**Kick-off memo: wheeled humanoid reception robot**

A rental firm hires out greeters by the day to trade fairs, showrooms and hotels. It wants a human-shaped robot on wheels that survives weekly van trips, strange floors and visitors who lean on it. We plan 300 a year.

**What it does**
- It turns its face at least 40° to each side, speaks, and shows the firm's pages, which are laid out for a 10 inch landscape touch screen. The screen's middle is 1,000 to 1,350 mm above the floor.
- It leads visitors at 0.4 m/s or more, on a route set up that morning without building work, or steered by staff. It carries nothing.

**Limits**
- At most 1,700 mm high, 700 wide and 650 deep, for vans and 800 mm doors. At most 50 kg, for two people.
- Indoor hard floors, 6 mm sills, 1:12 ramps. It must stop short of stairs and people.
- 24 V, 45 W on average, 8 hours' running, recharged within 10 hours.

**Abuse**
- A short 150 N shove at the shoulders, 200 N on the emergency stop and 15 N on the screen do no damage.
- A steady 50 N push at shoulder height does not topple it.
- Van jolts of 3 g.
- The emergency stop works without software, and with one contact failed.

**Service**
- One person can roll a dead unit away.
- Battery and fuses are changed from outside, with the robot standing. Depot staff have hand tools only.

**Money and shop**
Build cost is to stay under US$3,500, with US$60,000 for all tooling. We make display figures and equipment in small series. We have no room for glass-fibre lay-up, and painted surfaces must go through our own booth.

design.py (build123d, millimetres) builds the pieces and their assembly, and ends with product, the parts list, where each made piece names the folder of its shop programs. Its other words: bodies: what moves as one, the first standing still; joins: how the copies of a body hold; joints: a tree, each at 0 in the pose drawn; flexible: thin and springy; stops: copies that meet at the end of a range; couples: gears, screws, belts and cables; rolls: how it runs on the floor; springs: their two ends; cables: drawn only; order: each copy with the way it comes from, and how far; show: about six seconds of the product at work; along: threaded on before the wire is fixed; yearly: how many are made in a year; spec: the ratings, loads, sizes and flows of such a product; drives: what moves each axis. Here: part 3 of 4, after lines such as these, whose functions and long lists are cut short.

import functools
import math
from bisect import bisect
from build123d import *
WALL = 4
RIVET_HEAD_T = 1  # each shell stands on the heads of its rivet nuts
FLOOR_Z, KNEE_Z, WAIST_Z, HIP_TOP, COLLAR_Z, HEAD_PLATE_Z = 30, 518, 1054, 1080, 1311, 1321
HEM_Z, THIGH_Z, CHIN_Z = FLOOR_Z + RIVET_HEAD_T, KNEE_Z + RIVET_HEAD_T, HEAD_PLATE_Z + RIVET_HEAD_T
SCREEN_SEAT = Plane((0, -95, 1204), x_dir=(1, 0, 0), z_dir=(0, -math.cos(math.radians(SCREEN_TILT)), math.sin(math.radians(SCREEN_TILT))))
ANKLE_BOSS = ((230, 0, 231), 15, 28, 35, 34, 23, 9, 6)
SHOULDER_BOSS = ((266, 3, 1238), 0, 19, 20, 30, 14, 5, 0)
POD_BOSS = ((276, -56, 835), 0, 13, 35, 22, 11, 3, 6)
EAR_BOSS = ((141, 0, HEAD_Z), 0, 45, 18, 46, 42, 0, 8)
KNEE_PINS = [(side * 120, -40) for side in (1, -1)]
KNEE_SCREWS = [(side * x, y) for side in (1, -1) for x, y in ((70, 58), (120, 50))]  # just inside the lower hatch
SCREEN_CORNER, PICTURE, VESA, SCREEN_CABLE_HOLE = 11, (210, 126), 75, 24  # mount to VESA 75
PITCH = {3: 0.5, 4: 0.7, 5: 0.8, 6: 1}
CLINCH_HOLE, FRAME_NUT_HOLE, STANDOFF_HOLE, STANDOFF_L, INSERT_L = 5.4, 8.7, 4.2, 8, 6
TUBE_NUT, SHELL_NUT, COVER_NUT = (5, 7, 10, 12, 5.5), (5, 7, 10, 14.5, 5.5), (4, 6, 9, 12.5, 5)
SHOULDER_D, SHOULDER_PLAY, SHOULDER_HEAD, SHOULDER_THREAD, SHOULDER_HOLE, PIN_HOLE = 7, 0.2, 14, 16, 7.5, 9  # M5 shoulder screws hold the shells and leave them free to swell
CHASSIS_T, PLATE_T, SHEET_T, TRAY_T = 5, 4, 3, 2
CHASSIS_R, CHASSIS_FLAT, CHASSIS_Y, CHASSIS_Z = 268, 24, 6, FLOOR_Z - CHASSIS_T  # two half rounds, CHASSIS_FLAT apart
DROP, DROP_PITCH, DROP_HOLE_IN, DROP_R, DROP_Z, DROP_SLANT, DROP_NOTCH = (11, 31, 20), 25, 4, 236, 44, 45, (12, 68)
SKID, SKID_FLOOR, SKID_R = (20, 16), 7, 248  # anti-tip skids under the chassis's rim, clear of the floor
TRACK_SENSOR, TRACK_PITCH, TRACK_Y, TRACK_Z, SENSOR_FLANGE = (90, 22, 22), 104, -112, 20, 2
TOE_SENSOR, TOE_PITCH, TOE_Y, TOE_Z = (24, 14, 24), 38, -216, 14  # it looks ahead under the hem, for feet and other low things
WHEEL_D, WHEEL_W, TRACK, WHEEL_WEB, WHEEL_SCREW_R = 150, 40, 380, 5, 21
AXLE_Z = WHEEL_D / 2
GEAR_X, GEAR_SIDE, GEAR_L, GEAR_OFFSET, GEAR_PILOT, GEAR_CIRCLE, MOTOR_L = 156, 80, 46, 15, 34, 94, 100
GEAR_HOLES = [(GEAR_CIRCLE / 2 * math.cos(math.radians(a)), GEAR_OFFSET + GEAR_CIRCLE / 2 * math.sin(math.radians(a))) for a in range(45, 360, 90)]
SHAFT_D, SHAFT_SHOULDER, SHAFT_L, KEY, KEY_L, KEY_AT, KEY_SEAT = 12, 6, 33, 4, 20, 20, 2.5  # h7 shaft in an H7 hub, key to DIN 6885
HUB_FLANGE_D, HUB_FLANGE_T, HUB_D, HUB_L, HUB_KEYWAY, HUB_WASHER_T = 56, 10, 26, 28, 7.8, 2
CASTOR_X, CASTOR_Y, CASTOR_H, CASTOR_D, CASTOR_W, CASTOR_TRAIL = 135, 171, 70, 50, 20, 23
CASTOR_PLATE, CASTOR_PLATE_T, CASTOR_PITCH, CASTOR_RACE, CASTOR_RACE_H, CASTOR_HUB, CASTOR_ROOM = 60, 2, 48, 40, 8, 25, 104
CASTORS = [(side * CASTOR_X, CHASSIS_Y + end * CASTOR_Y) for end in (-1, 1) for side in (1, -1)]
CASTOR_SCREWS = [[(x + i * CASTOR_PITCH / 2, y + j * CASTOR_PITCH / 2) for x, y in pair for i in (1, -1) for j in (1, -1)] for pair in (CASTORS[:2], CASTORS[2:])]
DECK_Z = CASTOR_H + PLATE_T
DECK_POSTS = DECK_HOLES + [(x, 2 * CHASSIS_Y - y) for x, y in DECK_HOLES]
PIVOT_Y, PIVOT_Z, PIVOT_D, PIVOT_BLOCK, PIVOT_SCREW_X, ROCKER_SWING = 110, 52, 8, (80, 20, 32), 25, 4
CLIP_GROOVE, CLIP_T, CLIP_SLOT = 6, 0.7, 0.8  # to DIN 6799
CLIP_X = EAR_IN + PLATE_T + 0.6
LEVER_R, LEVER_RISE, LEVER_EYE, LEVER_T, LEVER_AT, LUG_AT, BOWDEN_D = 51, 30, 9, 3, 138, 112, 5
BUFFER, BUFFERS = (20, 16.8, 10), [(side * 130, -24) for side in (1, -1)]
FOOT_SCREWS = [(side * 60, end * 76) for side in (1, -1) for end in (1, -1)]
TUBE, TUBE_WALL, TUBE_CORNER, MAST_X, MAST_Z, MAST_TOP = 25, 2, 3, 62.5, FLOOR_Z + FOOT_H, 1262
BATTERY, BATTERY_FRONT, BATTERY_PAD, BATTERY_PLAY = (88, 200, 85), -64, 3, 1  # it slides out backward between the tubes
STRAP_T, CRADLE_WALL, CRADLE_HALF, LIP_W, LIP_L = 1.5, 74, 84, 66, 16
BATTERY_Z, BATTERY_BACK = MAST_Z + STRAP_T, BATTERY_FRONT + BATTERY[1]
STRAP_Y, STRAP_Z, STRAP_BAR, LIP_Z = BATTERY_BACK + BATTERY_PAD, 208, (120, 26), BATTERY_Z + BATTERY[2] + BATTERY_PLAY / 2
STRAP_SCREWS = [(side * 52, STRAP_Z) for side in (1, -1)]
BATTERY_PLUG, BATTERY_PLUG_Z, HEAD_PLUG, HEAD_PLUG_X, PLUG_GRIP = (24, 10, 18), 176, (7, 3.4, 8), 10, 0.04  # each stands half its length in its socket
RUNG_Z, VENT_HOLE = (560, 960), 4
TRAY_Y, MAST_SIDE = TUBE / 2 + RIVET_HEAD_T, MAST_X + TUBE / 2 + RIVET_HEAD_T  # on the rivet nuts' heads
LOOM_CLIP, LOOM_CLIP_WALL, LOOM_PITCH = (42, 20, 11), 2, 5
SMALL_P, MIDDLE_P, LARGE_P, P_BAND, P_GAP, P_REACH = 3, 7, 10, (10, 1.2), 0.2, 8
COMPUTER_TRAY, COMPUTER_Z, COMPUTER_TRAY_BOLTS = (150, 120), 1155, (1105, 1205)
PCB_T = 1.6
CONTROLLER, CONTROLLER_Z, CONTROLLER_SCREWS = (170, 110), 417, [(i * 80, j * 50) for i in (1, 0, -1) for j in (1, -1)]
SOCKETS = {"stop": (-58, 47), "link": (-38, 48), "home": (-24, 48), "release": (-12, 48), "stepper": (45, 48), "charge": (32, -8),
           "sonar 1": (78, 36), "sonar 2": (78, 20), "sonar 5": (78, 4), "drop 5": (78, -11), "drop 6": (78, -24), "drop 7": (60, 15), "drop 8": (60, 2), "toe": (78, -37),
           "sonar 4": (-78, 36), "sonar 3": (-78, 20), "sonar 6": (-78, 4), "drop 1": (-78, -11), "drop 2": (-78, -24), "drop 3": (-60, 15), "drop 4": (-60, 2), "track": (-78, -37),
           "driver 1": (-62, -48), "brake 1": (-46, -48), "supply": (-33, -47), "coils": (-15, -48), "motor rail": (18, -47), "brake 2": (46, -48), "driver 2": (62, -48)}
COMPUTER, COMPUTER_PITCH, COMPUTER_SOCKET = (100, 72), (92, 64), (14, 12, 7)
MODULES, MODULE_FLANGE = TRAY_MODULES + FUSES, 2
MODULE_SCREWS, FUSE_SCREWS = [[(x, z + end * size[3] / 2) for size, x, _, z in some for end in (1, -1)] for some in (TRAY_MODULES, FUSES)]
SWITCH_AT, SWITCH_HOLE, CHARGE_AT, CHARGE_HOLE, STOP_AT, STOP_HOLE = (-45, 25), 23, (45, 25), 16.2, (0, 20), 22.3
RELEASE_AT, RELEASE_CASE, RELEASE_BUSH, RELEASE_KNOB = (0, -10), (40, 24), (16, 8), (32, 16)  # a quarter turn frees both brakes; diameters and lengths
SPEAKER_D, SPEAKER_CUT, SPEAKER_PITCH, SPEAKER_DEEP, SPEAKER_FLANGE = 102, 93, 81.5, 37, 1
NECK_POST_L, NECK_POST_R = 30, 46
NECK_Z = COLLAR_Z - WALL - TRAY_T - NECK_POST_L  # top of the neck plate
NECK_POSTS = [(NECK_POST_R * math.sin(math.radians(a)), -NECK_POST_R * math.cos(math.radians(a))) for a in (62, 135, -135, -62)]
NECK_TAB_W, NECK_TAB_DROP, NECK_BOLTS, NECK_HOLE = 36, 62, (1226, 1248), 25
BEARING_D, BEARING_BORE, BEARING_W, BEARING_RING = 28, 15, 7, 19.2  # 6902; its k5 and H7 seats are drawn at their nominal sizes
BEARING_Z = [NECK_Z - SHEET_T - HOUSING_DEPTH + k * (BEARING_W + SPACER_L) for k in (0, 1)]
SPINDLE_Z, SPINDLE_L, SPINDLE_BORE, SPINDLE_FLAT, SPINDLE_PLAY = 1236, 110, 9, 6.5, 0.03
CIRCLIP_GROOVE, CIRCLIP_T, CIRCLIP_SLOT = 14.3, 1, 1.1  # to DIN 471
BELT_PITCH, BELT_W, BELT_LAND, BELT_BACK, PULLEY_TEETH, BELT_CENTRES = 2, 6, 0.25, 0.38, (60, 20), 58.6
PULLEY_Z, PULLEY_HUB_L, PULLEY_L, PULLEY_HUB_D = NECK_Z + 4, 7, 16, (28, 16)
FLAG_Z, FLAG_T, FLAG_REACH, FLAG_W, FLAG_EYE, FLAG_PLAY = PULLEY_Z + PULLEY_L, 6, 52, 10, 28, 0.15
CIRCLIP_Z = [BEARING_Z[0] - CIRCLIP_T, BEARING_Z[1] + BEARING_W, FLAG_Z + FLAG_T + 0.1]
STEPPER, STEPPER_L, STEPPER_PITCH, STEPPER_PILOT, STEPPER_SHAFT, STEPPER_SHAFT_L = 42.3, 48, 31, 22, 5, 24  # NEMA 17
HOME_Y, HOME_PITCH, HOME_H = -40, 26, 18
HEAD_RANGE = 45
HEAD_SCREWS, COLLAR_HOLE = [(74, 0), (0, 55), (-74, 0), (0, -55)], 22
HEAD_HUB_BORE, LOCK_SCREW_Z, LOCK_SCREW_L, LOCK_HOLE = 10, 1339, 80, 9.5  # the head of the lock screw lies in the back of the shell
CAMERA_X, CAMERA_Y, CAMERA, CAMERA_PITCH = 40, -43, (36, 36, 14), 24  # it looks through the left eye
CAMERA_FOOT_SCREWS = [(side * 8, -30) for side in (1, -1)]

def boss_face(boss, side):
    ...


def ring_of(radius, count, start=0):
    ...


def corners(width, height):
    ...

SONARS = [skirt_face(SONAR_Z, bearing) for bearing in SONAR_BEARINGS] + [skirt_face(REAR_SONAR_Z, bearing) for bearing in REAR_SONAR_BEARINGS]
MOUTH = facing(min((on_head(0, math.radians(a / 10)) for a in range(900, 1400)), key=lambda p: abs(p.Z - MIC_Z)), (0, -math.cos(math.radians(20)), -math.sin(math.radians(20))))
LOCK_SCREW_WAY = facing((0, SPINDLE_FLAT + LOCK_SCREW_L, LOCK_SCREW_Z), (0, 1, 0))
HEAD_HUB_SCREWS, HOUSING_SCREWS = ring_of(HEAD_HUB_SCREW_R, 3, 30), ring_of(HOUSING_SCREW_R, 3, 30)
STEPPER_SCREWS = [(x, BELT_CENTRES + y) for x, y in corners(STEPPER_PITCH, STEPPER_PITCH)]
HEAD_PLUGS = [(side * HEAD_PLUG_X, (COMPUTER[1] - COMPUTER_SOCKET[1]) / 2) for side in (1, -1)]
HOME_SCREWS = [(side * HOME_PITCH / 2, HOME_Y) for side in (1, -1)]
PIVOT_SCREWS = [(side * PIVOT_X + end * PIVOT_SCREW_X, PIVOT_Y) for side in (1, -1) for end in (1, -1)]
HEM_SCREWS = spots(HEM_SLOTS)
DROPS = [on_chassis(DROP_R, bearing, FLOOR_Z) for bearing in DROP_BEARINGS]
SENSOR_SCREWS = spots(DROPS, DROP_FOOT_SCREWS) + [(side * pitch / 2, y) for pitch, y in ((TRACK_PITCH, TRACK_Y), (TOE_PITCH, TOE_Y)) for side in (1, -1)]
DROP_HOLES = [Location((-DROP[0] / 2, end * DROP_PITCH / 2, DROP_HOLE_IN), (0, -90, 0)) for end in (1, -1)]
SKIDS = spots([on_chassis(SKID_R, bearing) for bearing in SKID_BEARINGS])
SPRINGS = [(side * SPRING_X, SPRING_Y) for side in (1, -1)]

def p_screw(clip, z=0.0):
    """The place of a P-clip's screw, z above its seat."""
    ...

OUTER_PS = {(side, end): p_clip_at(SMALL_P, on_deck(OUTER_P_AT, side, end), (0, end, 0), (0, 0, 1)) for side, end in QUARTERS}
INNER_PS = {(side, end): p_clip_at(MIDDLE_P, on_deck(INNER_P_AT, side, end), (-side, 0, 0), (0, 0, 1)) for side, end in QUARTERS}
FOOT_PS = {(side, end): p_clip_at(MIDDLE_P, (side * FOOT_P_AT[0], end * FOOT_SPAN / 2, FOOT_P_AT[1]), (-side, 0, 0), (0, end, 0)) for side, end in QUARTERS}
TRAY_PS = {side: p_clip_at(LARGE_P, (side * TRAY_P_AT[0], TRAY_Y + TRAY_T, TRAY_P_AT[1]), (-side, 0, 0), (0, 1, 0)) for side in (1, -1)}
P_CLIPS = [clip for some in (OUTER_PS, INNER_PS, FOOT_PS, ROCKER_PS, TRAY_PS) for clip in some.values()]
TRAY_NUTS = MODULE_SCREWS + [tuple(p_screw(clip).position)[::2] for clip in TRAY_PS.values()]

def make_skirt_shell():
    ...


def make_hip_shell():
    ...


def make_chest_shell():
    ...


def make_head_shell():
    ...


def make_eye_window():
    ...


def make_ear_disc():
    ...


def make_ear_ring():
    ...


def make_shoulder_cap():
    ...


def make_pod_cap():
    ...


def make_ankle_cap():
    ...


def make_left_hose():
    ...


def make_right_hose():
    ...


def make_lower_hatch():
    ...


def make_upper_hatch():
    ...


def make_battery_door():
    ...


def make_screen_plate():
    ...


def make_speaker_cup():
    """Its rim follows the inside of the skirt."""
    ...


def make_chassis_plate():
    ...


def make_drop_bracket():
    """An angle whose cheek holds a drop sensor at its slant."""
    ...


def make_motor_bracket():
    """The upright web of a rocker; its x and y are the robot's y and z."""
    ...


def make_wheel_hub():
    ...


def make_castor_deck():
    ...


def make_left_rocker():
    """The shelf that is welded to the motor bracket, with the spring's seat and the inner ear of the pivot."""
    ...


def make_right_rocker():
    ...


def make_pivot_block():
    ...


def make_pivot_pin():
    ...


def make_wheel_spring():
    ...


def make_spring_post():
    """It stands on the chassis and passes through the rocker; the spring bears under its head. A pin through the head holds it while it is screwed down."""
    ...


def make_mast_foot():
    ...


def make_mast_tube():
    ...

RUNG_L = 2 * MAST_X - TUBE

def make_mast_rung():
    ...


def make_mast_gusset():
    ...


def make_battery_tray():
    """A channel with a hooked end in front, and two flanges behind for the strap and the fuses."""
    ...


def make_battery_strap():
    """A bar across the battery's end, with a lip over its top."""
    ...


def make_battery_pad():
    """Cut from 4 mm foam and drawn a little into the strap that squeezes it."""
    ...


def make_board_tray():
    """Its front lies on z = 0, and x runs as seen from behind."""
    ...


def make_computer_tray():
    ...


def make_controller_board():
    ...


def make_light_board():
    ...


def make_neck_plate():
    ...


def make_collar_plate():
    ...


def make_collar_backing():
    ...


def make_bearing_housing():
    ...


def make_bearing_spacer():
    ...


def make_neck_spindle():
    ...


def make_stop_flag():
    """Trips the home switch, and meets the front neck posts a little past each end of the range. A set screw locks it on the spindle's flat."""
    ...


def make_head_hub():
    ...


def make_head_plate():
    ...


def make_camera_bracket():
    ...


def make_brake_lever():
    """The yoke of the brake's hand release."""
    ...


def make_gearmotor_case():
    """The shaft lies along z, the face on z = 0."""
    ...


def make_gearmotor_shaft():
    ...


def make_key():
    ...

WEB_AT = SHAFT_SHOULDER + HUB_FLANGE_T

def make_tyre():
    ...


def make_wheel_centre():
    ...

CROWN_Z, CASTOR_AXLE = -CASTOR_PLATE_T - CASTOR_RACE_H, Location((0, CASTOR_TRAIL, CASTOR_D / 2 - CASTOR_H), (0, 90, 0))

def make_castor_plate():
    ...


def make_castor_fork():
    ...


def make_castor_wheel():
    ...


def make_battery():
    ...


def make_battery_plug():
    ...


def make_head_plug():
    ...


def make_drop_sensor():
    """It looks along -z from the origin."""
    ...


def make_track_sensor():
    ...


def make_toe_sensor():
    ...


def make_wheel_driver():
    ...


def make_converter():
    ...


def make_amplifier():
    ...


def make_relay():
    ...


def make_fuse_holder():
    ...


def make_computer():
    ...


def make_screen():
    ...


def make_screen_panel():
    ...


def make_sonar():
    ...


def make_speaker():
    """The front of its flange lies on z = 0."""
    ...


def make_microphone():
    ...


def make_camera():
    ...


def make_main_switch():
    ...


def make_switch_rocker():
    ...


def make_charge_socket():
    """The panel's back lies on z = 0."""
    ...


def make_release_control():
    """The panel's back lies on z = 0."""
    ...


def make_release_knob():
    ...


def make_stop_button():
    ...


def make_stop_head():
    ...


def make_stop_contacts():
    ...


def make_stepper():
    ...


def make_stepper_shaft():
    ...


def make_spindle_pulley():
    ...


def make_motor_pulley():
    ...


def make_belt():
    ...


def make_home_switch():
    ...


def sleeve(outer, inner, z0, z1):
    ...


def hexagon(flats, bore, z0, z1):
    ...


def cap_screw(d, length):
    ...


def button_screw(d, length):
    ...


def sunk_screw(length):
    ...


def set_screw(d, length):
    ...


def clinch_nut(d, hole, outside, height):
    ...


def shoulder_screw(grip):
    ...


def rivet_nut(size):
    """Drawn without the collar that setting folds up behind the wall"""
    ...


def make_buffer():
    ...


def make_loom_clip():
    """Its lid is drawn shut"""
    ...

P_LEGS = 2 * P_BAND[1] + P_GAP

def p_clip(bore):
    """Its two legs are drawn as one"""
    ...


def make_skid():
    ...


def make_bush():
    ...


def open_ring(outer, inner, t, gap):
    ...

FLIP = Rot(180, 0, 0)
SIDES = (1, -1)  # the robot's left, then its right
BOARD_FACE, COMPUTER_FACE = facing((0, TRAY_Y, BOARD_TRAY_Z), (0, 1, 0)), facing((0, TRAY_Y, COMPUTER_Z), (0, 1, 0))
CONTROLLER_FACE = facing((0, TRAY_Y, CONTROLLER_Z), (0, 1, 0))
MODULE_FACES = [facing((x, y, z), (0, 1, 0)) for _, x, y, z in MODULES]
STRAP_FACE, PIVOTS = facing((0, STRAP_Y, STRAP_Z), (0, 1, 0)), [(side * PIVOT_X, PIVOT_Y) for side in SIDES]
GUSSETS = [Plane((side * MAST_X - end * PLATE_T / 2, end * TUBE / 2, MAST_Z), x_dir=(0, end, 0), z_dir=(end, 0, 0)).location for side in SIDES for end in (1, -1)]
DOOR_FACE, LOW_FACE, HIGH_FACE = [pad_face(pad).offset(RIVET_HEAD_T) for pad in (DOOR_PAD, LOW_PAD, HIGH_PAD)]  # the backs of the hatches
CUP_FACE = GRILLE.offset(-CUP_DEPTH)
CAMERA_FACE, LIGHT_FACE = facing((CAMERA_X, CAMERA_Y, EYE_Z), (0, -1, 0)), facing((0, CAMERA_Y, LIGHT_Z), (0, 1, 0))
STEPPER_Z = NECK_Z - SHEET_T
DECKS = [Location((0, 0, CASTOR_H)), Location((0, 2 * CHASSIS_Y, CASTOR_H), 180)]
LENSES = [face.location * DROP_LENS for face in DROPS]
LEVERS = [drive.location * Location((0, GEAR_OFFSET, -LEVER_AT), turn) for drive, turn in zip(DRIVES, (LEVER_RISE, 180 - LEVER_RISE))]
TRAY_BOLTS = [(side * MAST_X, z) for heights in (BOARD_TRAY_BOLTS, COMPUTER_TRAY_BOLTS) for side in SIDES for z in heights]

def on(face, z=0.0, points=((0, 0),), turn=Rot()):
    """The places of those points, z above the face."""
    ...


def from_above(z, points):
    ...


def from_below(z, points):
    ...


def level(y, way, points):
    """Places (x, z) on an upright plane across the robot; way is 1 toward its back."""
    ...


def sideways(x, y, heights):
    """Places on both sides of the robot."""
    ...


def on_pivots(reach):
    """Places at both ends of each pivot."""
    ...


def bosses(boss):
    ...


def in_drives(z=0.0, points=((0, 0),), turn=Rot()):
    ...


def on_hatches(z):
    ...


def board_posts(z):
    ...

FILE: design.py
def p_seats(bore):
    return [seat.location for size, seat in P_CLIPS if size == bore]


def at(places, piece):
    return [place * piece for place in places]


FRAME_NUTS = from_above(DECK_Z, CASTOR_SCREWS[0] + CASTOR_SCREWS[1]) + from_above(FLOOR_Z + PLATE_T, FOOT_SCREWS)


if __name__ == "__main__":
    m6x10, m6x12, m6x16, m5x12 = cap_screw(6, 10), cap_screw(6, 12), cap_screw(6, 16), cap_screw(5, 12)
    m5x16, m4x8, m4x12, m4x16, m3x6 = button_screw(5, 16), button_screw(4, 8), button_screw(4, 12), button_screw(4, 16), button_screw(3, 6)
    sunk, clinch4 = sunk_screw(16), clinch_nut(4, CLINCH_HOLE, 7.9, 2)
    tube_nut, shell_nut, cover_nut = rivet_nut(TUBE_NUT), rivet_nut(SHELL_NUT), rivet_nut(COVER_NUT)
    assembly = Compound(children=[
        Location() * make_skirt_shell(),  # Skirt shell-1
        Location() * make_hip_shell(),  # Hip shell-1
        Location() * make_chest_shell(),  # Chest shell-1
        Location() * make_head_shell(),  # Head shell-1
        Location() * make_eye_window(),  # Eye window-1
        *at(bosses(EAR_BOSS), make_ear_disc()),  # Ear disc
        *at(bosses(EAR_BOSS), make_ear_ring()),  # Ear ring
        *at(bosses(SHOULDER_BOSS), make_shoulder_cap()),  # Shoulder cap
        *at(bosses(POD_BOSS), make_pod_cap()),  # Pod cap
        *at(bosses(ANKLE_BOSS), make_ankle_cap()),  # Ankle cap
        Location() * make_left_hose(),  # Left hose-1
        Location() * make_right_hose(),  # Right hose-1
        *at(from_below(HEM_Z, HEM_SCREWS), shell_nut),  # Hem insert
        *at(from_below(FLOOR_Z, HEM_SCREWS), shoulder_screw(CHASSIS_T)),  # Hem screw
        *at(from_below(THIGH_Z, KNEE_SCREWS + KNEE_PINS), shell_nut),  # Knee insert
        *at(from_below(KNEE_Z, KNEE_PINS), cap_screw(5, 16)),  # Knee pin
        *at(from_below(KNEE_Z, KNEE_SCREWS), shoulder_screw(WALL)),  # Knee screw
        *at([face.location for face in SONARS], make_sonar()),  # Ultrasonic sensor
        CUP_FACE.location * make_speaker_cup(),  # Speaker cup-1
        CUP_FACE.location * make_speaker(),  # Speaker-1
        *at(on(CUP_FACE, 0, corners(SPEAKER_PITCH, SPEAKER_PITCH), FLIP), sleeve(5, 4, -INSERT_L, 0)),  # Speaker insert
        *at(on(CUP_FACE, -SPEAKER_FLANGE, corners(SPEAKER_PITCH, SPEAKER_PITCH), FLIP), m4x8),  # Speaker screw
        SCREEN_SEAT.location * make_screen(),  # Touch screen-1
        SCREEN_SEAT.location * make_screen_panel(),  # Screen panel-1
        SCREEN_SEAT.offset(-WALL - TRAY_T).location * make_screen_plate(),  # Screen plate-1
        *at(on(SCREEN_SEAT, -WALL - TRAY_T, corners(VESA, VESA), FLIP), m4x12),  # Screen screw
        DOOR_FACE.location * make_battery_door(),  # Battery door-1
        LOW_FACE.location * make_lower_hatch(),  # Lower hatch-1
        HIGH_FACE.location * make_upper_hatch(),  # Upper hatch-1
        *at(on_hatches(0), cover_nut),  # Hatch insert
        *at(on_hatches(RIVET_HEAD_T + TRAY_T), m4x16),  # Hatch screw
        *at(on(LOW_FACE, TRAY_T, [SWITCH_AT]), make_main_switch()),  # Main switch
        *at(on(LOW_FACE, TRAY_T, [SWITCH_AT]), make_switch_rocker()),  # Switch rocker
        *at(on(LOW_FACE, 0, [CHARGE_AT]), make_charge_socket()),  # Charge socket
        *at(on(LOW_FACE, 0, [RELEASE_AT]), make_release_control()),  # Brake release
        *at(on(LOW_FACE, RELEASE_BUSH[1], [RELEASE_AT]), make_release_knob()),  # Release knob
        *at(on(LOW_FACE, TRAY_T, [CHARGE_AT, RELEASE_AT]), hexagon(19, 16, 0, 2)),  # Socket nut
        *at(on(HIGH_FACE, TRAY_T, [STOP_AT]), make_stop_button()),  # Stop button
        *at(on(HIGH_FACE, TRAY_T, [STOP_AT]), make_stop_head()),  # Stop button head
        *at(on(HIGH_FACE, TRAY_T, [STOP_AT]), make_stop_contacts()),  # Stop button contacts
        *at(on(HIGH_FACE, 0, [STOP_AT]), sleeve(29, 22, -6, 0)),  # Stop button nut

        Location((0, 0, CHASSIS_Z)) * make_chassis_plate(),  # Chassis plate-1
        *at(from_below(CHASSIS_Z, SKIDS), make_skid()),  # Anti-tip skid
        *at(from_below(CHASSIS_Z - SKID_FLOOR, SKIDS), m6x12),  # Skid screw
        *at([face.location for face in DROPS], make_drop_bracket()),  # Drop bracket
        *at(LENSES, make_drop_sensor()),  # Drop sensor
        *at([lens * hole for lens in LENSES for hole in DROP_HOLES], button_screw(3, 16)),  # Drop screw
        Location((0, TRACK_Y, FLOOR_Z)) * make_track_sensor(),  # Track sensor-1
        Location((0, TOE_Y, FLOOR_Z)) * make_toe_sensor(),  # Toe sensor-1
        *at(from_above(FLOOR_Z + SENSOR_FLANGE, SENSOR_SCREWS), m3x6),  # Sensor screw
        *at([Plane.YZ.offset(x).location for x in (GEAR_X, -GEAR_X - PLATE_T)], make_motor_bracket()),  # Motor bracket
        *at(in_drives(), make_gearmotor_case()),  # Gearmotor
        *at(in_drives(), make_gearmotor_shaft()),  # Gearmotor shaft
        *at(LEVERS, make_brake_lever()),  # Brake lever
        *at(in_drives(PLATE_T, GEAR_HOLES), m5x12),  # Gearhead screw
        *at(in_drives(), make_key()),  # Key
        *at(in_drives(SHAFT_SHOULDER, turn=Rot(0, 0, 90)), make_wheel_hub()),  # Wheel hub
        *at(in_drives(SHAFT_SHOULDER + HUB_L), sleeve(15, 5.3, 0, HUB_WASHER_T)),  # Hub washer
        *at(in_drives(SHAFT_SHOULDER + HUB_L + HUB_WASHER_T), m5x12),  # Shaft screw
        *at(in_drives(), make_wheel_centre()),  # Wheel centre
        *at(in_drives(), make_tyre()),  # Tyre
        *at(in_drives(WEB_AT + WHEEL_WEB, ring_of(WHEEL_SCREW_R, 4, 45)), m5x12),  # Wheel screw
        *at(from_above(CASTOR_H, CASTORS), make_castor_plate()),  # Castor plate
        *at(from_above(CASTOR_H, CASTORS), make_castor_fork()),  # Castor fork
        *at(from_above(CASTOR_H, CASTORS), make_castor_wheel()),  # Castor wheel
        *at(from_below(CASTOR_H - CASTOR_PLATE_T, CASTOR_SCREWS[0] + CASTOR_SCREWS[1]), m6x10),  # Castor screw
        *at(DECKS, make_castor_deck()),  # Castor deck
        *at(from_above(FLOOR_Z, DECK_POSTS), hexagon(10, 6, 0, CASTOR_H - FLOOR_Z)),  # Deck post
        *at(from_above(DECK_Z, DECK_POSTS), m6x12),  # Deck screw
        *at(from_below(CHASSIS_Z, DECK_POSTS + PIVOT_SCREWS), m6x12),  # Floor screw
        Location((0, 0, CASTOR_H)) * make_left_rocker(),  # Left rocker-1
        Location((0, 0, CASTOR_H)) * make_right_rocker(),  # Right rocker-1
        *at(from_above(FLOOR_Z, PIVOTS), make_pivot_block()),  # Pivot block
        *at(on_pivots(PIVOT_BLOCK[0] / 2), make_bush()),  # Pivot bush
        *at(on(Plane.XY, PIVOT_Z, PIVOTS, Rot(0, 90, 0)), make_pivot_pin()),  # Pivot pin
        *at(on_pivots(CLIP_X), open_ring(12, CLIP_GROOVE, CLIP_T, 5.3)),  # E-clip
        *at(from_below(FLOOR_Z, BUFFERS), make_buffer()),  # Buffer
        *at(from_above(DECK_Z, SPRINGS), make_wheel_spring()),  # Wheel spring
        *at(from_above(FLOOR_Z, SPRINGS), make_spring_post()),  # Spring post
        *at(from_below(CHASSIS_Z, SPRINGS), m6x16),  # Spring post screw

        Location((0, 0, FLOOR_Z)) * make_mast_foot(),  # Mast foot-1
        *at(from_below(CHASSIS_Z, FOOT_SCREWS), m6x16),  # Foot screw
        *at(FRAME_NUTS, clinch_nut(6, FRAME_NUT_HOLE, 11, 4)),  # Frame nut
        *at([Location((side * MAST_X, 0, MAST_Z)) for side in SIDES], make_mast_tube()),  # Mast tube
        *at([Location((-RUNG_L / 2, 0, z), (0, 90, 0)) for z in RUNG_Z], make_mast_rung()),  # Mast rung
        *at(GUSSETS, make_mast_gusset()),  # Mast gusset
        Location((0, 0, MAST_Z)) * make_battery_tray(),  # Battery tray-1
        Location((0, BATTERY_BACK - BATTERY[1] / 2, BATTERY_Z)) * make_battery(),  # Battery-1
        *at(level(BATTERY_BACK, 1, [(0, BATTERY_PLUG_Z)]), make_battery_plug()),  # Battery plug
        STRAP_FACE.offset(-BATTERY_PAD).location * make_battery_pad(),  # Battery pad-1
        STRAP_FACE.location * make_battery_strap(),  # Battery strap-1
        *at(level(STRAP_Y + STRAP_T, 1, STRAP_SCREWS), m4x8),  # Strap screw
        BOARD_FACE.location * make_board_tray(),  # Board tray-1
        COMPUTER_FACE.location * make_computer_tray(),  # Computer tray-1
        *at(level(TRAY_Y + TRAY_T, 1, TRAY_BOLTS), m5x16),  # Tray bolt
        *at(level(TUBE / 2, 1, TRAY_BOLTS), tube_nut),  # Tray nut
        *at(level(TUBE / 2, 1, [(0, z) for z in RUNG_Z]), make_loom_clip()),  # Loom clip
        *at(p_seats(SMALL_P), p_clip(SMALL_P)),  # Small P-clip
        *at(p_seats(MIDDLE_P), p_clip(MIDDLE_P)),  # P-clip
        *at(p_seats(LARGE_P), p_clip(LARGE_P)),  # Large P-clip
        *at([p_screw(clip, P_LEGS) for clip in P_CLIPS], m4x8),  # Clip screw
        *at(level(TRAY_Y, -1, TRAY_NUTS) + level(STRAP_Y - STRAP_T, -1, FUSE_SCREWS + STRAP_SCREWS), clinch4),  # Clinch nut
        *at(level(TRAY_Y + TRAY_T + MODULE_FLANGE, 1, MODULE_SCREWS) + level(STRAP_Y + MODULE_FLANGE, 1, FUSE_SCREWS), m4x8),  # Module screw
        *at([face.location for face in MODULE_FACES[:2]], make_wheel_driver()),  # Wheel driver
        MODULE_FACES[2].location * make_converter(),  # Converter-1
        MODULE_FACES[3].location * make_amplifier(),  # Amplifier-1
        *at([face.location for face in MODULE_FACES[4:6]], make_relay()),  # Relay
        MODULE_FACES[6].location * make_fuse_holder(),  # Fuse-1
        MODULE_FACES[7].location * make_fuse_holder(),  # Charge fuse-1
        CONTROLLER_FACE.offset(STANDOFF_L).location * make_controller_board(),  # Controller board-1
        COMPUTER_FACE.offset(STANDOFF_L).location * make_computer(),  # Computer-1
        *at(on(COMPUTER_FACE, STANDOFF_L + PCB_T + COMPUTER_SOCKET[2], HEAD_PLUGS), make_head_plug()),  # Head plug
        *at(board_posts(0), sleeve(STANDOFF_HOLE, 3, 0, STANDOFF_L)),  # Standoff
        *at(board_posts(STANDOFF_L + PCB_T), m3x6),  # Board screw

        Location((0, 0, NECK_Z)) * make_neck_plate(),  # Neck plate-1
        *at(sideways(MAST_SIDE + SHEET_T, 0, NECK_BOLTS), m5x16),  # Neck bolt
        *at(sideways(MAST_X + TUBE / 2, 0, NECK_BOLTS), tube_nut),  # Neck nut
        *at(from_above(NECK_Z, NECK_POSTS), hexagon(7, 4, 0, NECK_POST_L)),  # Neck post
        *at(from_below(STEPPER_Z, NECK_POSTS), m4x8),  # Post screw
        Location((0, 0, NECK_Z + NECK_POST_L)) * make_collar_backing(),  # Collar backing-1
        Location((0, 0, COLLAR_Z)) * make_collar_plate(),  # Collar plate-1
        *at(from_above(COLLAR_Z + PLATE_T, NECK_POSTS), sunk),  # Collar screw
        Location((0, 0, STEPPER_Z)) * FLIP * make_bearing_housing(),  # Bearing housing-1
        *at(from_above(NECK_Z, HOUSING_SCREWS), m4x8),  # Housing screw
        *at([Location((0, 0, z)) for z in BEARING_Z], sleeve(BEARING_D, BEARING_RING, 0, BEARING_W)),  # Bearing outer ring
        *at([Location((0, 0, z)) for z in BEARING_Z], sleeve(BEARING_RING, BEARING_BORE, 0, BEARING_W)),  # Bearing inner ring
        Location((0, 0, BEARING_Z[0] + BEARING_W)) * make_bearing_spacer(),  # Bearing spacer-1
        Location((0, 0, SPINDLE_Z)) * make_neck_spindle(),  # Neck spindle-1
        *at([Location((0, 0, z)) for z in CIRCLIP_Z], open_ring(18.7, CIRCLIP_GROOVE, CIRCLIP_T, 2)),  # Circlip
        Location((0, 0, PULLEY_Z)) * make_spindle_pulley(),  # Spindle pulley-1
        Location((0, 0, FLAG_Z)) * make_stop_flag(),  # Stop flag-1
        Location((0, BELT_CENTRES, STEPPER_Z)) * make_stepper(),  # Stepper motor-1
        Location((0, BELT_CENTRES, STEPPER_Z)) * make_stepper_shaft(),  # Stepper shaft-1
        *at(from_above(NECK_Z, STEPPER_SCREWS), m3x6),  # Stepper screw
        Location((0, BELT_CENTRES, PULLEY_Z)) * make_motor_pulley(),  # Motor pulley-1
        *at(level(BELT_CENTRES + STEPPER_SHAFT / 2 - 0.5 + 6, 1, [(0, PULLEY_Z + PULLEY_HUB_L / 2)]) + level(SPINDLE_FLAT + 6, 1, [(0, FLAG_Z + FLAG_T / 2)]), set_screw(3, 6)),  # Small set screw
        *at(level(SPINDLE_FLAT + 6, 1, [(0, PULLEY_Z + PULLEY_HUB_L / 2)]), set_screw(5, 6)),  # Set screw
        Location((0, 0, PULLEY_Z + PULLEY_HUB_L + 1.5)) * make_belt(),  # Belt-1
        Location((0, HOME_Y, NECK_Z)) * make_home_switch(),  # Home switch-1
        *at(from_above(NECK_Z + 3, HOME_SCREWS), m3x6),  # Home screw

        Location((0, 0, HEAD_PLATE_Z)) * make_head_hub(),  # Head hub-1
        LOCK_SCREW_WAY.location * cap_screw(5, LOCK_SCREW_L),  # Lock screw-1
        Location((0, 0, HEAD_PLATE_Z - PLATE_T)) * make_head_plate(),  # Head plate-1
        *at(from_below(HEAD_PLATE_Z - PLATE_T, HEAD_HUB_SCREWS), sunk_screw(10)),  # Head hub screw
        *at(from_below(CHIN_Z, HEAD_SCREWS), cover_nut),  # Head insert
        *at(from_below(HEAD_PLATE_Z - PLATE_T, HEAD_SCREWS), sunk),  # Head screw
        Location((0, CAMERA_Y, HEAD_PLATE_Z)) * make_camera_bracket(),  # Camera bracket-1
        *at(from_above(HEAD_PLATE_Z + TRAY_T, CAMERA_FOOT_SCREWS), m3x6),  # Camera foot screw
        CAMERA_FACE.location * make_camera(),  # Camera-1
        *at(on(CAMERA_FACE, -TRAY_T, [(0, side * CAMERA_PITCH / 2) for side in SIDES], FLIP), m3x6),  # Camera screw
        LIGHT_FACE.offset(STANDOFF_L).location * make_light_board(),  # Light board-1
        MOUTH.location * make_microphone(),  # Microphone-1
    ])


# ---------------------------------------------------------------- the product's tables
def named(name, *numbers):
    return [f"{name}-{n}" for n in numbers]


def every(name, count, first=1):
    return named(name, *range(first, first + count))


def made(material, finish):
    return {"material": material, "finish": finish}


def bought(name, grams, material, finish, **more):
    return {"bought": name, "grams": grams, "material": material, "finish": finish, **more}


def tapped(d, points, z0, z1):
    return [{"male": False, "d": d, "pitch": PITCH[d], "from": [x, y, z0], "to": [x, y, z1]} for x, y in points]


def thread(male, d, pitch, z0, z1):
    return [{"male": male, "d": d, "pitch": pitch, "from": [0, 0, z0], "to": [0, 0, z1]}]


def bought_rivet_nut(size, sheet, grams):
    d, _, _, depth, length = size
    return bought(f"blind rivet nut M{d}, flat head, sheet {sheet}, steel", grams, "zinc steel", "zinc steel", threads=tapped(d, [(0, 0)], length - depth, -depth))


def set_screw_hole(d, bore, hub):
    return [{"male": False, "d": d, "pitch": PITCH[d], "from": [0, hub / 2, PULLEY_HUB_L / 2], "to": [0, bore / 2, PULLEY_HUB_L / 2]}]


def xyz(vector):
    return [round(v, 3) for v in vector]


def put(copies, way=None, travel=30, **more):
    step = {"put": [copies] if isinstance(copies, str) else copies, **more}
    return {**step, "from": xyz(way), "travel": travel} if way else step


def group(name, *steps):
    return {"group": name, "steps": list(steps)}


def cable(d, colour, *corners_, into_head=0, off="frame", on_rocker=3, bend=3.2):
    """A cable along straight runs, bent round each corner to a radius of so many diameters. It may start off a rocker, and its last points may lie in the head."""
    way = [Vector(p) for p in corners_]
    runs = [(b - a).normalized() for a, b in zip(way, way[1:])]
    points = [(way[0], runs[0])]
    for corner, before, after in zip(way[1:], runs, runs[1:]):
        back = bend * d * math.tan(math.radians(before.get_angle(after)) / 2)
        points += [(corner - before * back, before), (corner + after * back, after)]
    points.append((way[-1], runs[-1]))
    bodies = ["frame"] * max(len(points) - into_head, 0) + ["head"] * min(into_head, len(points))
    if off != "frame":
        bodies[:on_rocker] = [off] * on_rocker
    return {"d": d, "finish": f"{colour} plastic", "through": [[body, xyz(p), xyz(run)] for body, (p, run) in zip(bodies, points)]}


def terminal(k, end, across=0):
    """A place on the upper (1) or lower (-1) terminal strip of a module."""
    size, x, y, z = MODULES[k]
    return x + across, y + size[2], z + end * (size[3] - 22) / 2


PLUG_Y = TRAY_Y + STANDOFF_L + PCB_T + COMPUTER_SOCKET[2]


def socket(name, across=0):
    return across - SOCKETS[name][0], PLUG_Y, CONTROLLER_Z + SOCKETS[name][1]


def port(x, end, plugged=0):
    return x, PLUG_Y + plugged, COMPUTER_Z + end * (COMPUTER[1] - COMPUTER_SOCKET[1]) / 2


def battery_pole(x):
    return x, BATTERY_BACK + BATTERY_PLUG[2] / 2, BATTERY_PLUG_Z


def out(end, y):
    """The corner straight behind a terminal."""
    return end[0], y, end[2]


def jumper(d, colour, start, y, end, *between_):
    return cable(d, colour, start, out(start, y), *between_, out(end, y), end)


def up_the_mast(lane):
    """The straight run through both loom clips."""
    return [(lane * LOOM_PITCH, (TUBE + LOOM_CLIP[2]) / 2, z + end * TUBE) for z, end in zip(RUNG_Z, (-1, 1))]


def behind(face, at_, z, run=24):
    """The last corner and the end of a lead that meets the back of a fitting."""
    return face.from_local_coords((*at_, z - run)), face.from_local_coords((*at_, z))


def hatch_lead(d, colour, start, y, end, aside=0):
    """From the controller to a fitting on the lower hatch, in a hanging loop."""
    x = start[0] + aside
    return cable(d, colour, start, out(start, y), (x, y, HATCH_LOOP_Z), (x, end[0].Y, HATCH_LOOP_Z), *end)


def through(clip, way, seat=(0, 0), run=P_BAND[0] + 6):
    """The corners before and after a P-clip, for the lead that lies at that seat of its eye."""
    bore, face = clip
    middle = face.from_local_coords((seat[0], 0, bore / 2 + P_BAND[1] + seat[1]))
    return [middle + Vector(way) * (end * run) for end in (-1, 1)]


def up_the_tray(name, side, k):
    """The way of the k-th of the seven leads that rise through a clip on the board tray to their sockets."""
    below, above = through(TRAY_PS[side], UPWARD, TRAY_SEATS[k])
    y = TRAY_LAYERS[k]
    return [(below.X, below.Y + 10, UNDER_TRAY + 14), below, above, (above.X, y, above.Z + 36), out(socket(name), y), socket(name)]

def from_the_base(name, side, end, k, *start, over_deck=True):
    """The k-th of the three sensor leads of a quarter of the base: clipped to castor deck, mast foot and board tray."""
    seat = LOOM_SEATS[k]
    below, above = through(FOOT_PS[side, end], UPWARD, seat)
    past_mast = [above + Vector(side * 6, y, z) for y, z in ((0, 28), (88, 90))] if end < 0 else [above + Vector(-side * 2, 0, 28)]
    return cable(3, "grey", *start, *(through(INNER_PS[side, end], (0, -end, 0), seat) if over_deck else ()), below, above, *past_mast, *up_the_tray(name, side, k + 3 * (end > 0)))


def drop_lead(n):
    lens, outer = LENSES[n - 1], n % 2 == 0
    side, end = [int(math.copysign(1, v)) for v in tuple(lens.position)[:2]]
    start = [(lens * Pos(0, -DROP[1] / 3, DROP[2] + run)).position for run in (0, 30)]
    return from_the_base(f"drop {n}", side, end, int(outer), *start, *(through(OUTER_PS[side, end], (-side, 0, 0), run=35) if outer else ()))


def release_cable(k, side):
    """From a brake's lever, through the lug on its motor, up to the release."""
    eye = (LEVERS[k] * Pos(LEVER_R, 0, 0)).position
    ends = [LOW_FACE.from_local_coords((RELEASE_AT[0] - side * BOWDEN_D, RELEASE_AT[1] - RELEASE_CASE[0] / 2 - run, BOWDEN_D - RELEASE_CASE[1])) for run in (60, -0.6)]
    return cable(BOWDEN_D, "black", eye, (side * 122, eye.Y, eye.Z), (side * 122, 104, 256), *ends, off=ROCKERS[k], on_rocker=2, bend=7)


def from_the_fuse(k, side):
    """The start of the lead that leaves a fuse's upper terminal sideways."""
    size, x, y, z = MODULES[k]
    y, z = y + size[2] / 2, terminal(k, 1)[2]
    return [(x + side * size[0] / 2, y, z), (side * 100, y, z), (side * 100, 86, 260)]


def up_the_spindle(side):
    """The run of a head lead from its plug into the spindle."""
    start, under = port(side * HEAD_PLUG_X, 1, HEAD_PLUG[2] / 2), STEPPER_Z - STEPPER_L - 4
    return [start, out(start, 48), (start[0], 48, under), (side * 2, 0, under)]


LEFT_DRIVER, RIGHT_DRIVER, DC_DC, AUDIO, FIRST_RELAY, SECOND_RELAY, MAIN_FUSE, CHARGE_FUSE = range(len(MODULES))
UNDER_TRAY, OVER_TRAY, MOTOR_LEAD_X, MOTOR_Z, MOTOR_R = 228, 502, 93, AXLE_Z + GEAR_OFFSET, GEAR_SIDE / 2 - 1
HATCH_LOOP_Z, MIC_LOOP = 345, [(-64, -60), (-64, -50)]  # slack, so that the lower hatch and the head plate can be plugged in while they are off
SWITCH_TABS = [behind(LOW_FACE, (SWITCH_AT[0], SWITCH_AT[1] + end * 3.5), TRAY_T - 25) for end in SIDES]
CHARGE_PINS = [behind(LOW_FACE, (CHARGE_AT[0] + x, CHARGE_AT[1] + y), -12, 16) for x, y in ring_of(3.8, 3)]
RELEASE_TAB = behind(LOW_FACE, RELEASE_AT, -RELEASE_CASE[1], 14)
LOOM_SEATS, TRAY_SEATS, TRAY_LAYERS = ring_of(1.8, 3, 90), ring_of(3.2, 6, 120) + [(0, 0)], (45, 49, 42, 52, 47, 54, 42)
UPWARD, DOWNWARD, FORWARD, BACKWARD = (0, 0, 1), (0, 0, -1), (0, -1, 0), (0, 1, 0)
WHEEL_NAMES, ROCKERS, ROCKER_COPIES = ("left wheel", "right wheel"), ("left rocker", "right rocker"), ("Left rocker-1", "Right rocker-1")
CASTOR_NAMES = ("front left", "front right", "rear left", "rear right")
PEARL, POWDER, STEEL, SHEET, BAR = "#f4f2ee paint", "black paint", "mild steel S235", "aluminium 5052-H32", "aluminium 6061-T6"
GEARMOTOR = "brushless DC gear motor 24 V 60 W, 50:1, 80 x 80, keyed shaft 12, with Hall sensors, encoder and spring brake 0.1 N m 24 V 4 W with hand release lever"
DRIVE_WHEEL = "robot drive wheel 150 x 40, rubber tyre on an aluminium centre, four holes on a 42 circle"
CASTOR = "plate castor with a 50 x 20 rubber wheel, 70 high, swivelling, 40 kg"
TOUCH_SCREEN = "capacitive touch screen 10 inch, 12 V 6 W, VESA 75"
STOP_BUTTON = "emergency stop mushroom button, latching, 2 NC contacts, for a 22 mm hole"
MAIN_SWITCH = "rocker switch 16 A, round, snap-in, for a 23 mm hole"
RELEASE = "quarter-turn cable control with detent, two Bowden cables and an NC contact, for a 16 mm hole"
CHARGE_SOCKET = "charging socket GX16, 3 pins, 7 A"
STEPPER_MOTOR = "stepper motor NEMA 17, 48 long, 0.55 N m, 1.5 A, 5 mm D shaft"
MADE = {
    **dict.fromkeys(("Skirt shell", "Hip shell", "Chest shell", "Head shell"), made("PA6", PEARL)),
    **dict.fromkeys(("Shoulder cap", "Pod cap", "Ankle cap"), made("acrylic", "#2416b4 plastic")),
    **dict.fromkeys(("Battery door", "Lower hatch", "Upper hatch", "Collar plate", "Head plate"), made(SHEET, PEARL)),
    **dict.fromkeys(("Chassis plate", "Motor bracket", "Left rocker", "Right rocker", "Castor deck", "Mast foot", "Mast tube", "Mast rung", "Mast gusset", "Battery tray"), made(STEEL, POWDER)),
    **dict.fromkeys(("Battery strap", "Screen plate", "Neck plate", "Collar backing", "Stop flag", "Drop bracket", "Spring post"), made(STEEL, "zinc steel")),
    **dict.fromkeys(("Board tray", "Computer tray", "Camera bracket"), made(SHEET, "aluminium")),
    **dict.fromkeys(("Wheel hub", "Pivot block", "Bearing housing", "Bearing spacer", "Head hub", "Ear ring"), made(BAR, "aluminium")),
    **dict.fromkeys(("Pivot pin", "Neck spindle"), made("stainless steel 304", "stainless steel")),
    **dict.fromkeys(("Controller board", "Light board"), made("FR4", "green plastic")),
    "Eye window": made("PC", "#0c0a0e plastic"), "Ear disc": made("acrylic", "#f0d8da plastic"), "Speaker cup": made("PETG", "black plastic"),
    "Battery pad": made("foam", "black foam"), "Wheel spring": made("spring steel", "blackened steel")}
STANDARD = {  # screws into metal go in with medium thread lock
    "ISO4762 M6x10": ("Castor screw",), "ISO4762 M6x12": ("Deck screw", "Floor screw", "Skid screw"), "ISO4762 M6x16": ("Foot screw", "Spring post screw"),
    "ISO4762 M5x80": ("Lock screw",), "ISO4762 M5x16": ("Knee pin",),
    "ISO4762 M5x12": ("Gearhead screw", "Shaft screw", "Wheel screw"), "ISO7380 M5x16": ("Tray bolt", "Neck bolt"),
    "ISO7380 M4x16": ("Hatch screw",), "ISO7380 M4x12": ("Screen screw",), "ISO7380 M4x8": ("Speaker screw", "Strap screw", "Module screw", "Post screw", "Housing screw", "Clip screw"),
    "ISO7380 M3x16": ("Drop screw",), "ISO7380 M3x6": ("Board screw", "Sensor screw", "Stepper screw", "Home screw", "Camera foot screw", "Camera screw"),
    "ISO10642 M4x16": ("Collar screw", "Head screw"), "ISO10642 M4x10": ("Head hub screw",), "ISO4026 M5x6": ("Set screw",), "ISO4026 M3x6": ("Small set screw",),
    "INSERT M4x6": ("Speaker insert",), "FOOT 20x10": ("Buffer",),
    "CLINCH M4": ("Clinch nut",), "CLINCH M6": ("Frame nut",), "STANDOFF M3x8": ("Standoff",), "BEARING 6902": ("Bearing outer ring", "Bearing inner ring")}
CRADLE_NUTS = every("Clinch nut", len(FUSE_SCREWS + STRAP_SCREWS), len(TRAY_NUTS) + 1)
CAPS = (("Ear disc", "Head shell-1", EAR_BOSS), ("Shoulder cap", "Chest shell-1", SHOULDER_BOSS), ("Pod cap", "Chest shell-1", POD_BOSS), ("Ankle cap", "Skirt shell-1", ANKLE_BOSS))


def caps_in(shell):
    return [put(f"{name}-{n}", boss_face(boss, side).z_dir, 15) for name, on_shell, boss in CAPS if on_shell == shell for n, side in enumerate(SIDES, 1)]


def castor_steps(n):
    return [put(every("Frame nut", 4, 4 * n - 3), UPWARD, 10), put([f"Castor {part}-{n}" for part in ("plate", "fork", "wheel")], DOWNWARD), put(every("Castor screw", 4, 4 * n - 3), DOWNWARD, 80)]


def drive_steps(n, side):
    outward, inward = (side, 0, 0), (-side, 0, 0)
    return [group(f"drive {n}", put(ROCKER_COPIES[n - 1]), put(f"Motor bracket-{n}", outward),
                  group(f"pivot {n}", put(f"Pivot block-{n}"), put(f"Pivot bush-{2 * n - 1}", (1, 0, 0), 15), put(f"Pivot bush-{2 * n}", (-1, 0, 0), 15)),
                  put(f"@pivot {n}", DOWNWARD, 40), put(f"Pivot pin-{n}", outward, 110), put(every("E-clip", 2, 2 * n - 1), DOWNWARD, 10),
                  put([f"Gearmotor-{n}", f"Gearmotor shaft-{n}", f"Brake lever-{n}"], inward, 50), put(every("Gearhead screw", 4, 4 * n - 3), outward),
                  put(f"Key-{n}", UPWARD, 10), put(f"Wheel hub-{n}", outward, 40), put(f"Hub washer-{n}", outward), put(f"Shaft screw-{n}", outward),
                  put([f"Wheel centre-{n}", f"Tyre-{n}"], outward, 50), put(every("Wheel screw", 4, 4 * n - 3), outward, 50),
                  put(f"P-clip-{8 + n}", UPWARD), put(f"Clip screw-{12 + n}", UPWARD)), put(f"@drive {n}", UPWARD, 60)]


def drop_steps(n):
    way = -DROPS[n - 1].x_dir
    return [group(f"drop {n}", put(f"Drop bracket-{n}"), put(f"Drop sensor-{n}", way), put(every("Drop screw", 2, 2 * n - 1), way)), put(f"@drop {n}", UPWARD, 50)]


def deck_steps(n):
    first = 2 * n - 1
    return [group(f"deck {n}", put(f"Castor deck-{n}"), *castor_steps(first), *castor_steps(first + 1), put(every("Small P-clip", 2, first) + every("P-clip", 2, first), UPWARD),
                  put(every("Clip screw", 2, first) + every("Clip screw", 2, first + 4), UPWARD)), put(f"@deck {n}", UPWARD, 90)]


product = {
    "name": "Wheeled humanoid reception robot",
    "yearly": 300,
    "pieces": {
        **{name: {"folder": name.lower().replace(" ", "_"), **entry} for name, entry in MADE.items()},
        **{name: {"bought": standard} for standard, names in STANDARD.items() for name in names},
        "E-clip": {"bought": "DIN6799 6", "flexible": True},
        "Circlip": bought("circlip DIN 471 for a 15 mm shaft", 0.7, "spring steel", "blackened steel", flexible=True),
        **{name: bought(f"pan head shoulder screw M5 x 16, shoulder 7 x {grip + SHOULDER_PLAY}, head 14, hexagon socket", 6, "zinc steel", "zinc steel",
                        threads=thread(True, 5, PITCH[5], 0, -SHOULDER_THREAD)) for name, grip in (("Hem screw", CHASSIS_T), ("Knee screw", WALL))},
        **{name: bought(f"nylon P-clip {bore} mm, 10 wide, M4, black", grams, "PA6", "black plastic", flexible=True)
           for name, bore, grams in (("Small P-clip", SMALL_P, 0.5), ("P-clip", MIDDLE_P, 0.7), ("Large P-clip", LARGE_P, 0.9))},
        "Anti-tip skid": bought("screw-on nylon glide 20 x 16, counterbored for M6", 4.4, "nylon", "black plastic"),
        "Brake release": bought(RELEASE, 90, "plastic and steel", "black plastic", threads=thread(True, RELEASE_BUSH[0], 1, 0, RELEASE_BUSH[1])),
        "Release knob": bought(RELEASE, 7, "plastic", "black plastic"),
        "Hub washer": bought("heavy washer M5 to DIN 7349, 15 x 2", 2.4, "steel", "zinc steel"),
        **dict.fromkeys(("Tray nut", "Neck nut"), bought_rivet_nut(TUBE_NUT, "0.5-3", 2)),
        **dict.fromkeys(("Hem insert", "Knee insert"), bought_rivet_nut(SHELL_NUT, "3-5.5", 2.2)),
        **dict.fromkeys(("Hatch insert", "Head insert"), bought_rivet_nut(COVER_NUT, "3-5", 1.5)),
        "Loom clip": bought("flat cable clamp 38 wide, self-adhesive", 4, "nylon", "grey plastic"),
        "Key": bought("key 4 x 4 x 20 to DIN 6885, round ends", 2.4, "steel C45", "steel"),
        "Pivot bush": bought("plastic plain bearing bush 8 x 10 x 10 with a flange", 0.6, "acetal (POM)", "grey plastic"),
        "Deck post": bought("steel hexagon standoff M6 x 40, tapped through", 20, "steel", "zinc steel", threads=tapped(6, [(0, 0)], 0, CASTOR_H - FLOOR_Z)),
        "Neck post": bought("brass hexagon standoff M4 x 30, tapped through", 8, "brass", "brass", threads=tapped(4, [(0, 0)], 0, NECK_POST_L)),
        **dict.fromkeys(("Left hose", "Right hose"), bought("rubber hose 13 x 9, 300 long", 26, "rubber", "black rubber", flexible=True)),
        "Gearmotor": bought(GEARMOTOR, 2480, "steel and aluminium", "dark grey paint", threads=tapped(5, GEAR_HOLES, 0, -12)),
        "Gearmotor shaft": bought(GEARMOTOR, 65, "steel", "steel", threads=tapped(5, [(0, 0)], SHAFT_L, SHAFT_L - 13)),
        "Brake lever": bought(GEARMOTOR, 33, "steel", "zinc steel"),
        "Wheel centre": bought(DRIVE_WHEEL, 230, "aluminium", "aluminium"),
        "Tyre": bought(DRIVE_WHEEL, 350, "rubber", "black rubber"),
        "Castor plate": bought(CASTOR, 86, "steel", "zinc steel"),
        "Castor fork": bought(CASTOR, 93, "steel", "zinc steel"),
        "Castor wheel": bought(CASTOR, 33, "rubber", "black rubber"),
        "Battery": bought("lithium battery pack 24 V 20 Ah with protection board, thermistor and keyed socket", 2600, "plastic", "blue plastic"),
        "Battery plug": bought("keyed battery plug, 3 poles, 30 A", 9, "nylon", "yellow plastic"),
        "Head plug": bought("keyed crimp plug, 1.25 mm pitch, 4 poles, 1 A", 0.2, "nylon", "white plastic"),
        "Wheel driver": bought("brushless motor driver 24 V 8 A with Hall and encoder inputs", 190, "aluminium", "black paint"),
        "Converter": bought("DC-DC converter 24 V to 12 V 5 A", 260, "aluminium", "aluminium"),
        "Amplifier": bought("audio amplifier module 12 V 15 W", 60, "aluminium", "black paint"),
        "Relay": bought("power relay 30 A, 24 V coil, flange mount", 40, "plastic", "black plastic"),
        "Fuse": bought("blade fuse 15 A in a screw-down holder", 20, "plastic", "black plastic"),
        "Charge fuse": bought("blade fuse 4 A in a screw-down holder", 20, "plastic", "black plastic"),
        "Computer": bought("Android single-board computer, quad-core 1.8 GHz, wireless, 12 V 8 W, with heat sink", 95, "FR4", "green plastic"),
        "Touch screen": bought(TOUCH_SCREEN, 480, "plastic", "#141416 plastic", threads=tapped(4, corners(VESA, VESA), 0, 8)),
        "Screen panel": bought(TOUCH_SCREEN, 85, "LCD panel", "#3c4458 plastic"),
        "Ultrasonic sensor": bought("ultrasonic distance sensor 40 kHz, 5 V, flanged, for an 18 mm hole", 9, "plastic", "black plastic"),
        "Drop sensor": bought("infrared floor sensor with background suppression, 20 to 150 mm, 5 V NPN, two side holes", 10, "plastic", "black plastic"),
        "Track sensor": bought("magnetic guide tape sensor, 8 points, 5 V, analogue output 0 to 3 V, flanged", 70, "plastic", "black plastic"),
        "Toe sensor": bought("infrared obstacle sensor with a flat 70 degree fan, to 500 mm, 5 V NPN, flanged", 12, "plastic", "black plastic"),
        "Speaker": bought("loudspeaker 4 inch, 4 ohm, 15 W", 270, "steel", "black paint"),
        "Microphone": bought("electret microphone, 6 mm", 0.2, "aluminium", "black paint"),
        "Camera": bought("USB camera 2 megapixel, 36 x 36, 5 V, with microphone input", 28, "plastic", "black plastic",
                         threads=tapped(3, [(0, side * CAMERA_PITCH / 2) for side in SIDES], 0, 6)),
        "Main switch": bought(MAIN_SWITCH, 6, "plastic", "black plastic"),
        "Switch rocker": bought(MAIN_SWITCH, 1, "plastic", "black plastic"),
        "Charge socket": bought(CHARGE_SOCKET, 9, "zinc", "chrome", threads=thread(True, 16, 1, 0, 11.5)),
        "Socket nut": bought("panel nut M16 x 1", 2, "brass", "chrome", threads=thread(False, 16, 1, 0, 2)),
        "Stop button": bought(STOP_BUTTON, 16, "plastic", "black plastic", threads=thread(True, 22, 1.5, -0.5, -13)),
        "Stop button head": bought(STOP_BUTTON, 14, "plastic", "red plastic"),
        "Stop button contacts": bought(STOP_BUTTON, 24, "plastic", "dark grey plastic"),
        "Stop button nut": bought("panel nut M22 x 1.5", 3, "plastic", "black plastic", threads=thread(False, 22, 1.5, 0, -6)),
        "Stepper motor": bought(STEPPER_MOTOR, 360, "steel", "black paint", threads=tapped(3, corners(STEPPER_PITCH, STEPPER_PITCH), 0, -4.5)),
        "Stepper shaft": bought(STEPPER_MOTOR, 9, "steel", "steel"),
        "Spindle pulley": bought("GT2 timing pulley, 60 teeth, bore 15", 30, "aluminium", "aluminium", threads=set_screw_hole(5, BEARING_BORE, PULLEY_HUB_D[0])),
        "Motor pulley": bought("GT2 timing pulley, 20 teeth, bore 5", 6, "aluminium", "aluminium", threads=set_screw_hole(3, STEPPER_SHAFT, PULLEY_HUB_D[1])),
        "Belt": bought("GT2 timing belt 200 x 6, endless", 2, "rubber", "black rubber", flexible=True),
        "Home switch": bought("inductive proximity switch, block form, 4 mm range, 5 V NPN", 12, "plastic", "orange plastic"),
    },
    "bodies": {
        "frame": ["Chassis plate-1"],
        **{name: [f"{piece}-{n}" for piece in ("Gearmotor shaft", "Key", "Wheel hub", "Hub washer", "Shaft screw", "Wheel centre", "Tyre")] + every("Wheel screw", 4, 4 * n - 3)
           for n, name in enumerate(WHEEL_NAMES, 1)},
        **{name: [copy, f"Motor bracket-{n}", f"Gearmotor-{n}", f"Brake lever-{n}", *every("Gearhead screw", 4, 4 * n - 3), f"P-clip-{8 + n}", f"Clip screw-{12 + n}"]
           for n, (name, copy) in enumerate(zip(ROCKERS, ROCKER_COPIES), 1)},
        **{f"{name} {part}": [f"Castor {part}-{n}"] for n, name in enumerate(CASTOR_NAMES, 1) for part in ("fork", "wheel")},
        "neck motor": ["Stepper shaft-1", "Motor pulley-1", "Small set screw-1"],
        "head": [*[f"{piece}-1" for piece in ("Head shell", "Eye window", "Microphone", "Head hub", "Head plate", "Camera bracket", "Camera", "Light board", "Neck spindle", "Spindle pulley", "Stop flag")],
                 *[copy for piece, count in (("Ear disc", 2), ("Ear ring", 2), ("Bearing inner ring", 2), ("Circlip", 3), ("Set screw", 1), ("Lock screw", 1), ("Head hub screw", 3), ("Head insert", 4),
                                             ("Head screw", 4), ("Camera foot screw", 2), ("Camera screw", 2)) for copy in every(piece, count)], *named("Standoff", 11, 12), *named("Board screw", 11, 12), "Small set screw-2"],
    },
    "joins": [
        *[[copy, shell, "glue"] for name, shell, _ in CAPS for copy in every(name, 2)],
        *[[copy, "Skirt shell-1", "glue"] for copy in every("Ultrasonic sensor", len(SONARS))], *[[copy, "Head shell-1", "glue"] for copy in every("Ear ring", 2)],
        *[[copy, "Chassis plate-1", "glue"] for copy in every("Buffer", 2)], ["Collar backing-1", "Chest shell-1", "glue"],
        ["Eye window-1", "Head shell-1", "glue"], ["Microphone-1", "Head shell-1", "glue"], ["Speaker cup-1", "Skirt shell-1", "glue"],
        ["Left hose-1", "Chest shell-1", "glue"], ["Right hose-1", "Chest shell-1", "glue"], ["Battery pad-1", "Battery strap-1", "glue"],
        *[[f"Loom clip-{n}", f"Mast rung-{n}", "glue"] for n in (1, 2)],
        *[[copy, host, "press"] for copies, host in (
            (every("Speaker insert", 4), "Speaker cup-1"), (every("Frame nut", 8), "Castor deck-1"), (every("Frame nut", 8, 9), "Castor deck-2"),
            (every("Frame nut", 4, 17), "Mast foot-1"), (CRADLE_NUTS, "Battery tray-1"),
            (every("Clinch nut", len(TRAY_NUTS)) + every("Standoff", 6), "Board tray-1"), (every("Standoff", 4, 7), "Computer tray-1"), (every("Standoff", 2, 11), "Camera bracket-1"),
            (every("Pivot bush", 2), "Pivot block-1"), (every("Pivot bush", 2, 3), "Pivot block-2"), (["Battery plug-1"], "Battery-1"), (every("Head plug", 2), "Computer-1"),
            (every("Bearing outer ring", 2), "Bearing housing-1"), (every("Bearing inner ring", 2), "Neck spindle-1")) for copy in copies],
        *[[f"Mast tube-{n}", other, "weld"] for n in (1, 2) for other in ("Mast foot-1", *every("Mast rung", 2), *every("Mast gusset", 2, 2 * n - 1))],
        *[[copy, "Mast foot-1", "weld"] for copy in ("Battery tray-1", *every("Mast gusset", 4))],
        *[[copy, f"Motor bracket-{n}", "weld"] for n, copy in enumerate(ROCKER_COPIES, 1)],
        *[[copy, "Neck spindle-1", "snap"] for copy in every("Circlip", 3)], *[[copy, f"Pivot pin-{n}", "snap"] for n in (1, 2) for copy in every("E-clip", 2, 2 * n - 1)],
        ["Main switch-1", "Lower hatch-1", "snap"],
        *[[copy, shell, "crimp"] for copies, shell in ((every("Hem insert", 6) + every("Hatch insert", 8), "Skirt shell-1"), (every("Knee insert", 6), "Hip shell-1"),
                                                       (every("Hatch insert", 4, 9), "Chest shell-1"), (every("Head insert", 4), "Head shell-1")) for copy in copies],
        *[[copy, f"Mast tube-{n}", "crimp"] for n in (1, 2) for copy in every("Tray nut", 2, 2 * n - 1) + every("Tray nut", 2, 2 * n + 3) + every("Neck nut", 2, 2 * n - 1)],
    ],
    "joints": [
        *[{"name": name, "type": "hinge", "on": "frame", "moves": name, "at": [x, y, PIVOT_Z], "axis": [1, 0, 0], "range": [-ROCKER_SWING, ROCKER_SWING]} for name, (x, y) in zip(ROCKERS, PIVOTS)],
        *[{"name": name, "type": "hinge", "on": rocker, "moves": name, "at": [side * TRACK / 2, 0, AXLE_Z], "axis": [1, 0, 0]} for name, rocker, side in zip(WHEEL_NAMES, ROCKERS, SIDES)],
        {"name": "head turn", "type": "hinge", "on": "frame", "moves": "head", "at": [0, 0, COLLAR_Z], "axis": [0, 0, 1], "range": [-HEAD_RANGE, HEAD_RANGE]},
        {"name": "neck motor", "type": "hinge", "on": "frame", "moves": "neck motor", "at": [0, BELT_CENTRES, NECK_Z], "axis": [0, 0, 1]},
        *[joint for name, (x, y) in zip(CASTOR_NAMES, CASTORS) for joint in (
            {"name": f"{name} swivel", "type": "hinge", "on": "frame", "moves": f"{name} fork", "at": [x, y, CASTOR_H + CROWN_Z], "axis": [0, 0, 1]},
            {"name": f"{name} castor", "type": "hinge", "on": f"{name} fork", "moves": f"{name} wheel", "at": [x, y + CASTOR_TRAIL, CASTOR_D / 2], "axis": [1, 0, 0]})],
    ],
    "stops": [stop for n, name in enumerate(ROCKERS, 1) for stop in ({"joint": name, "at": ROCKER_SWING, "between": [f"Gearmotor-{n}", f"Buffer-{n}"]},
                                                                     {"joint": name, "at": -ROCKER_SWING, "between": [ROCKER_COPIES[n - 1], f"Spring post-{n}"]})],
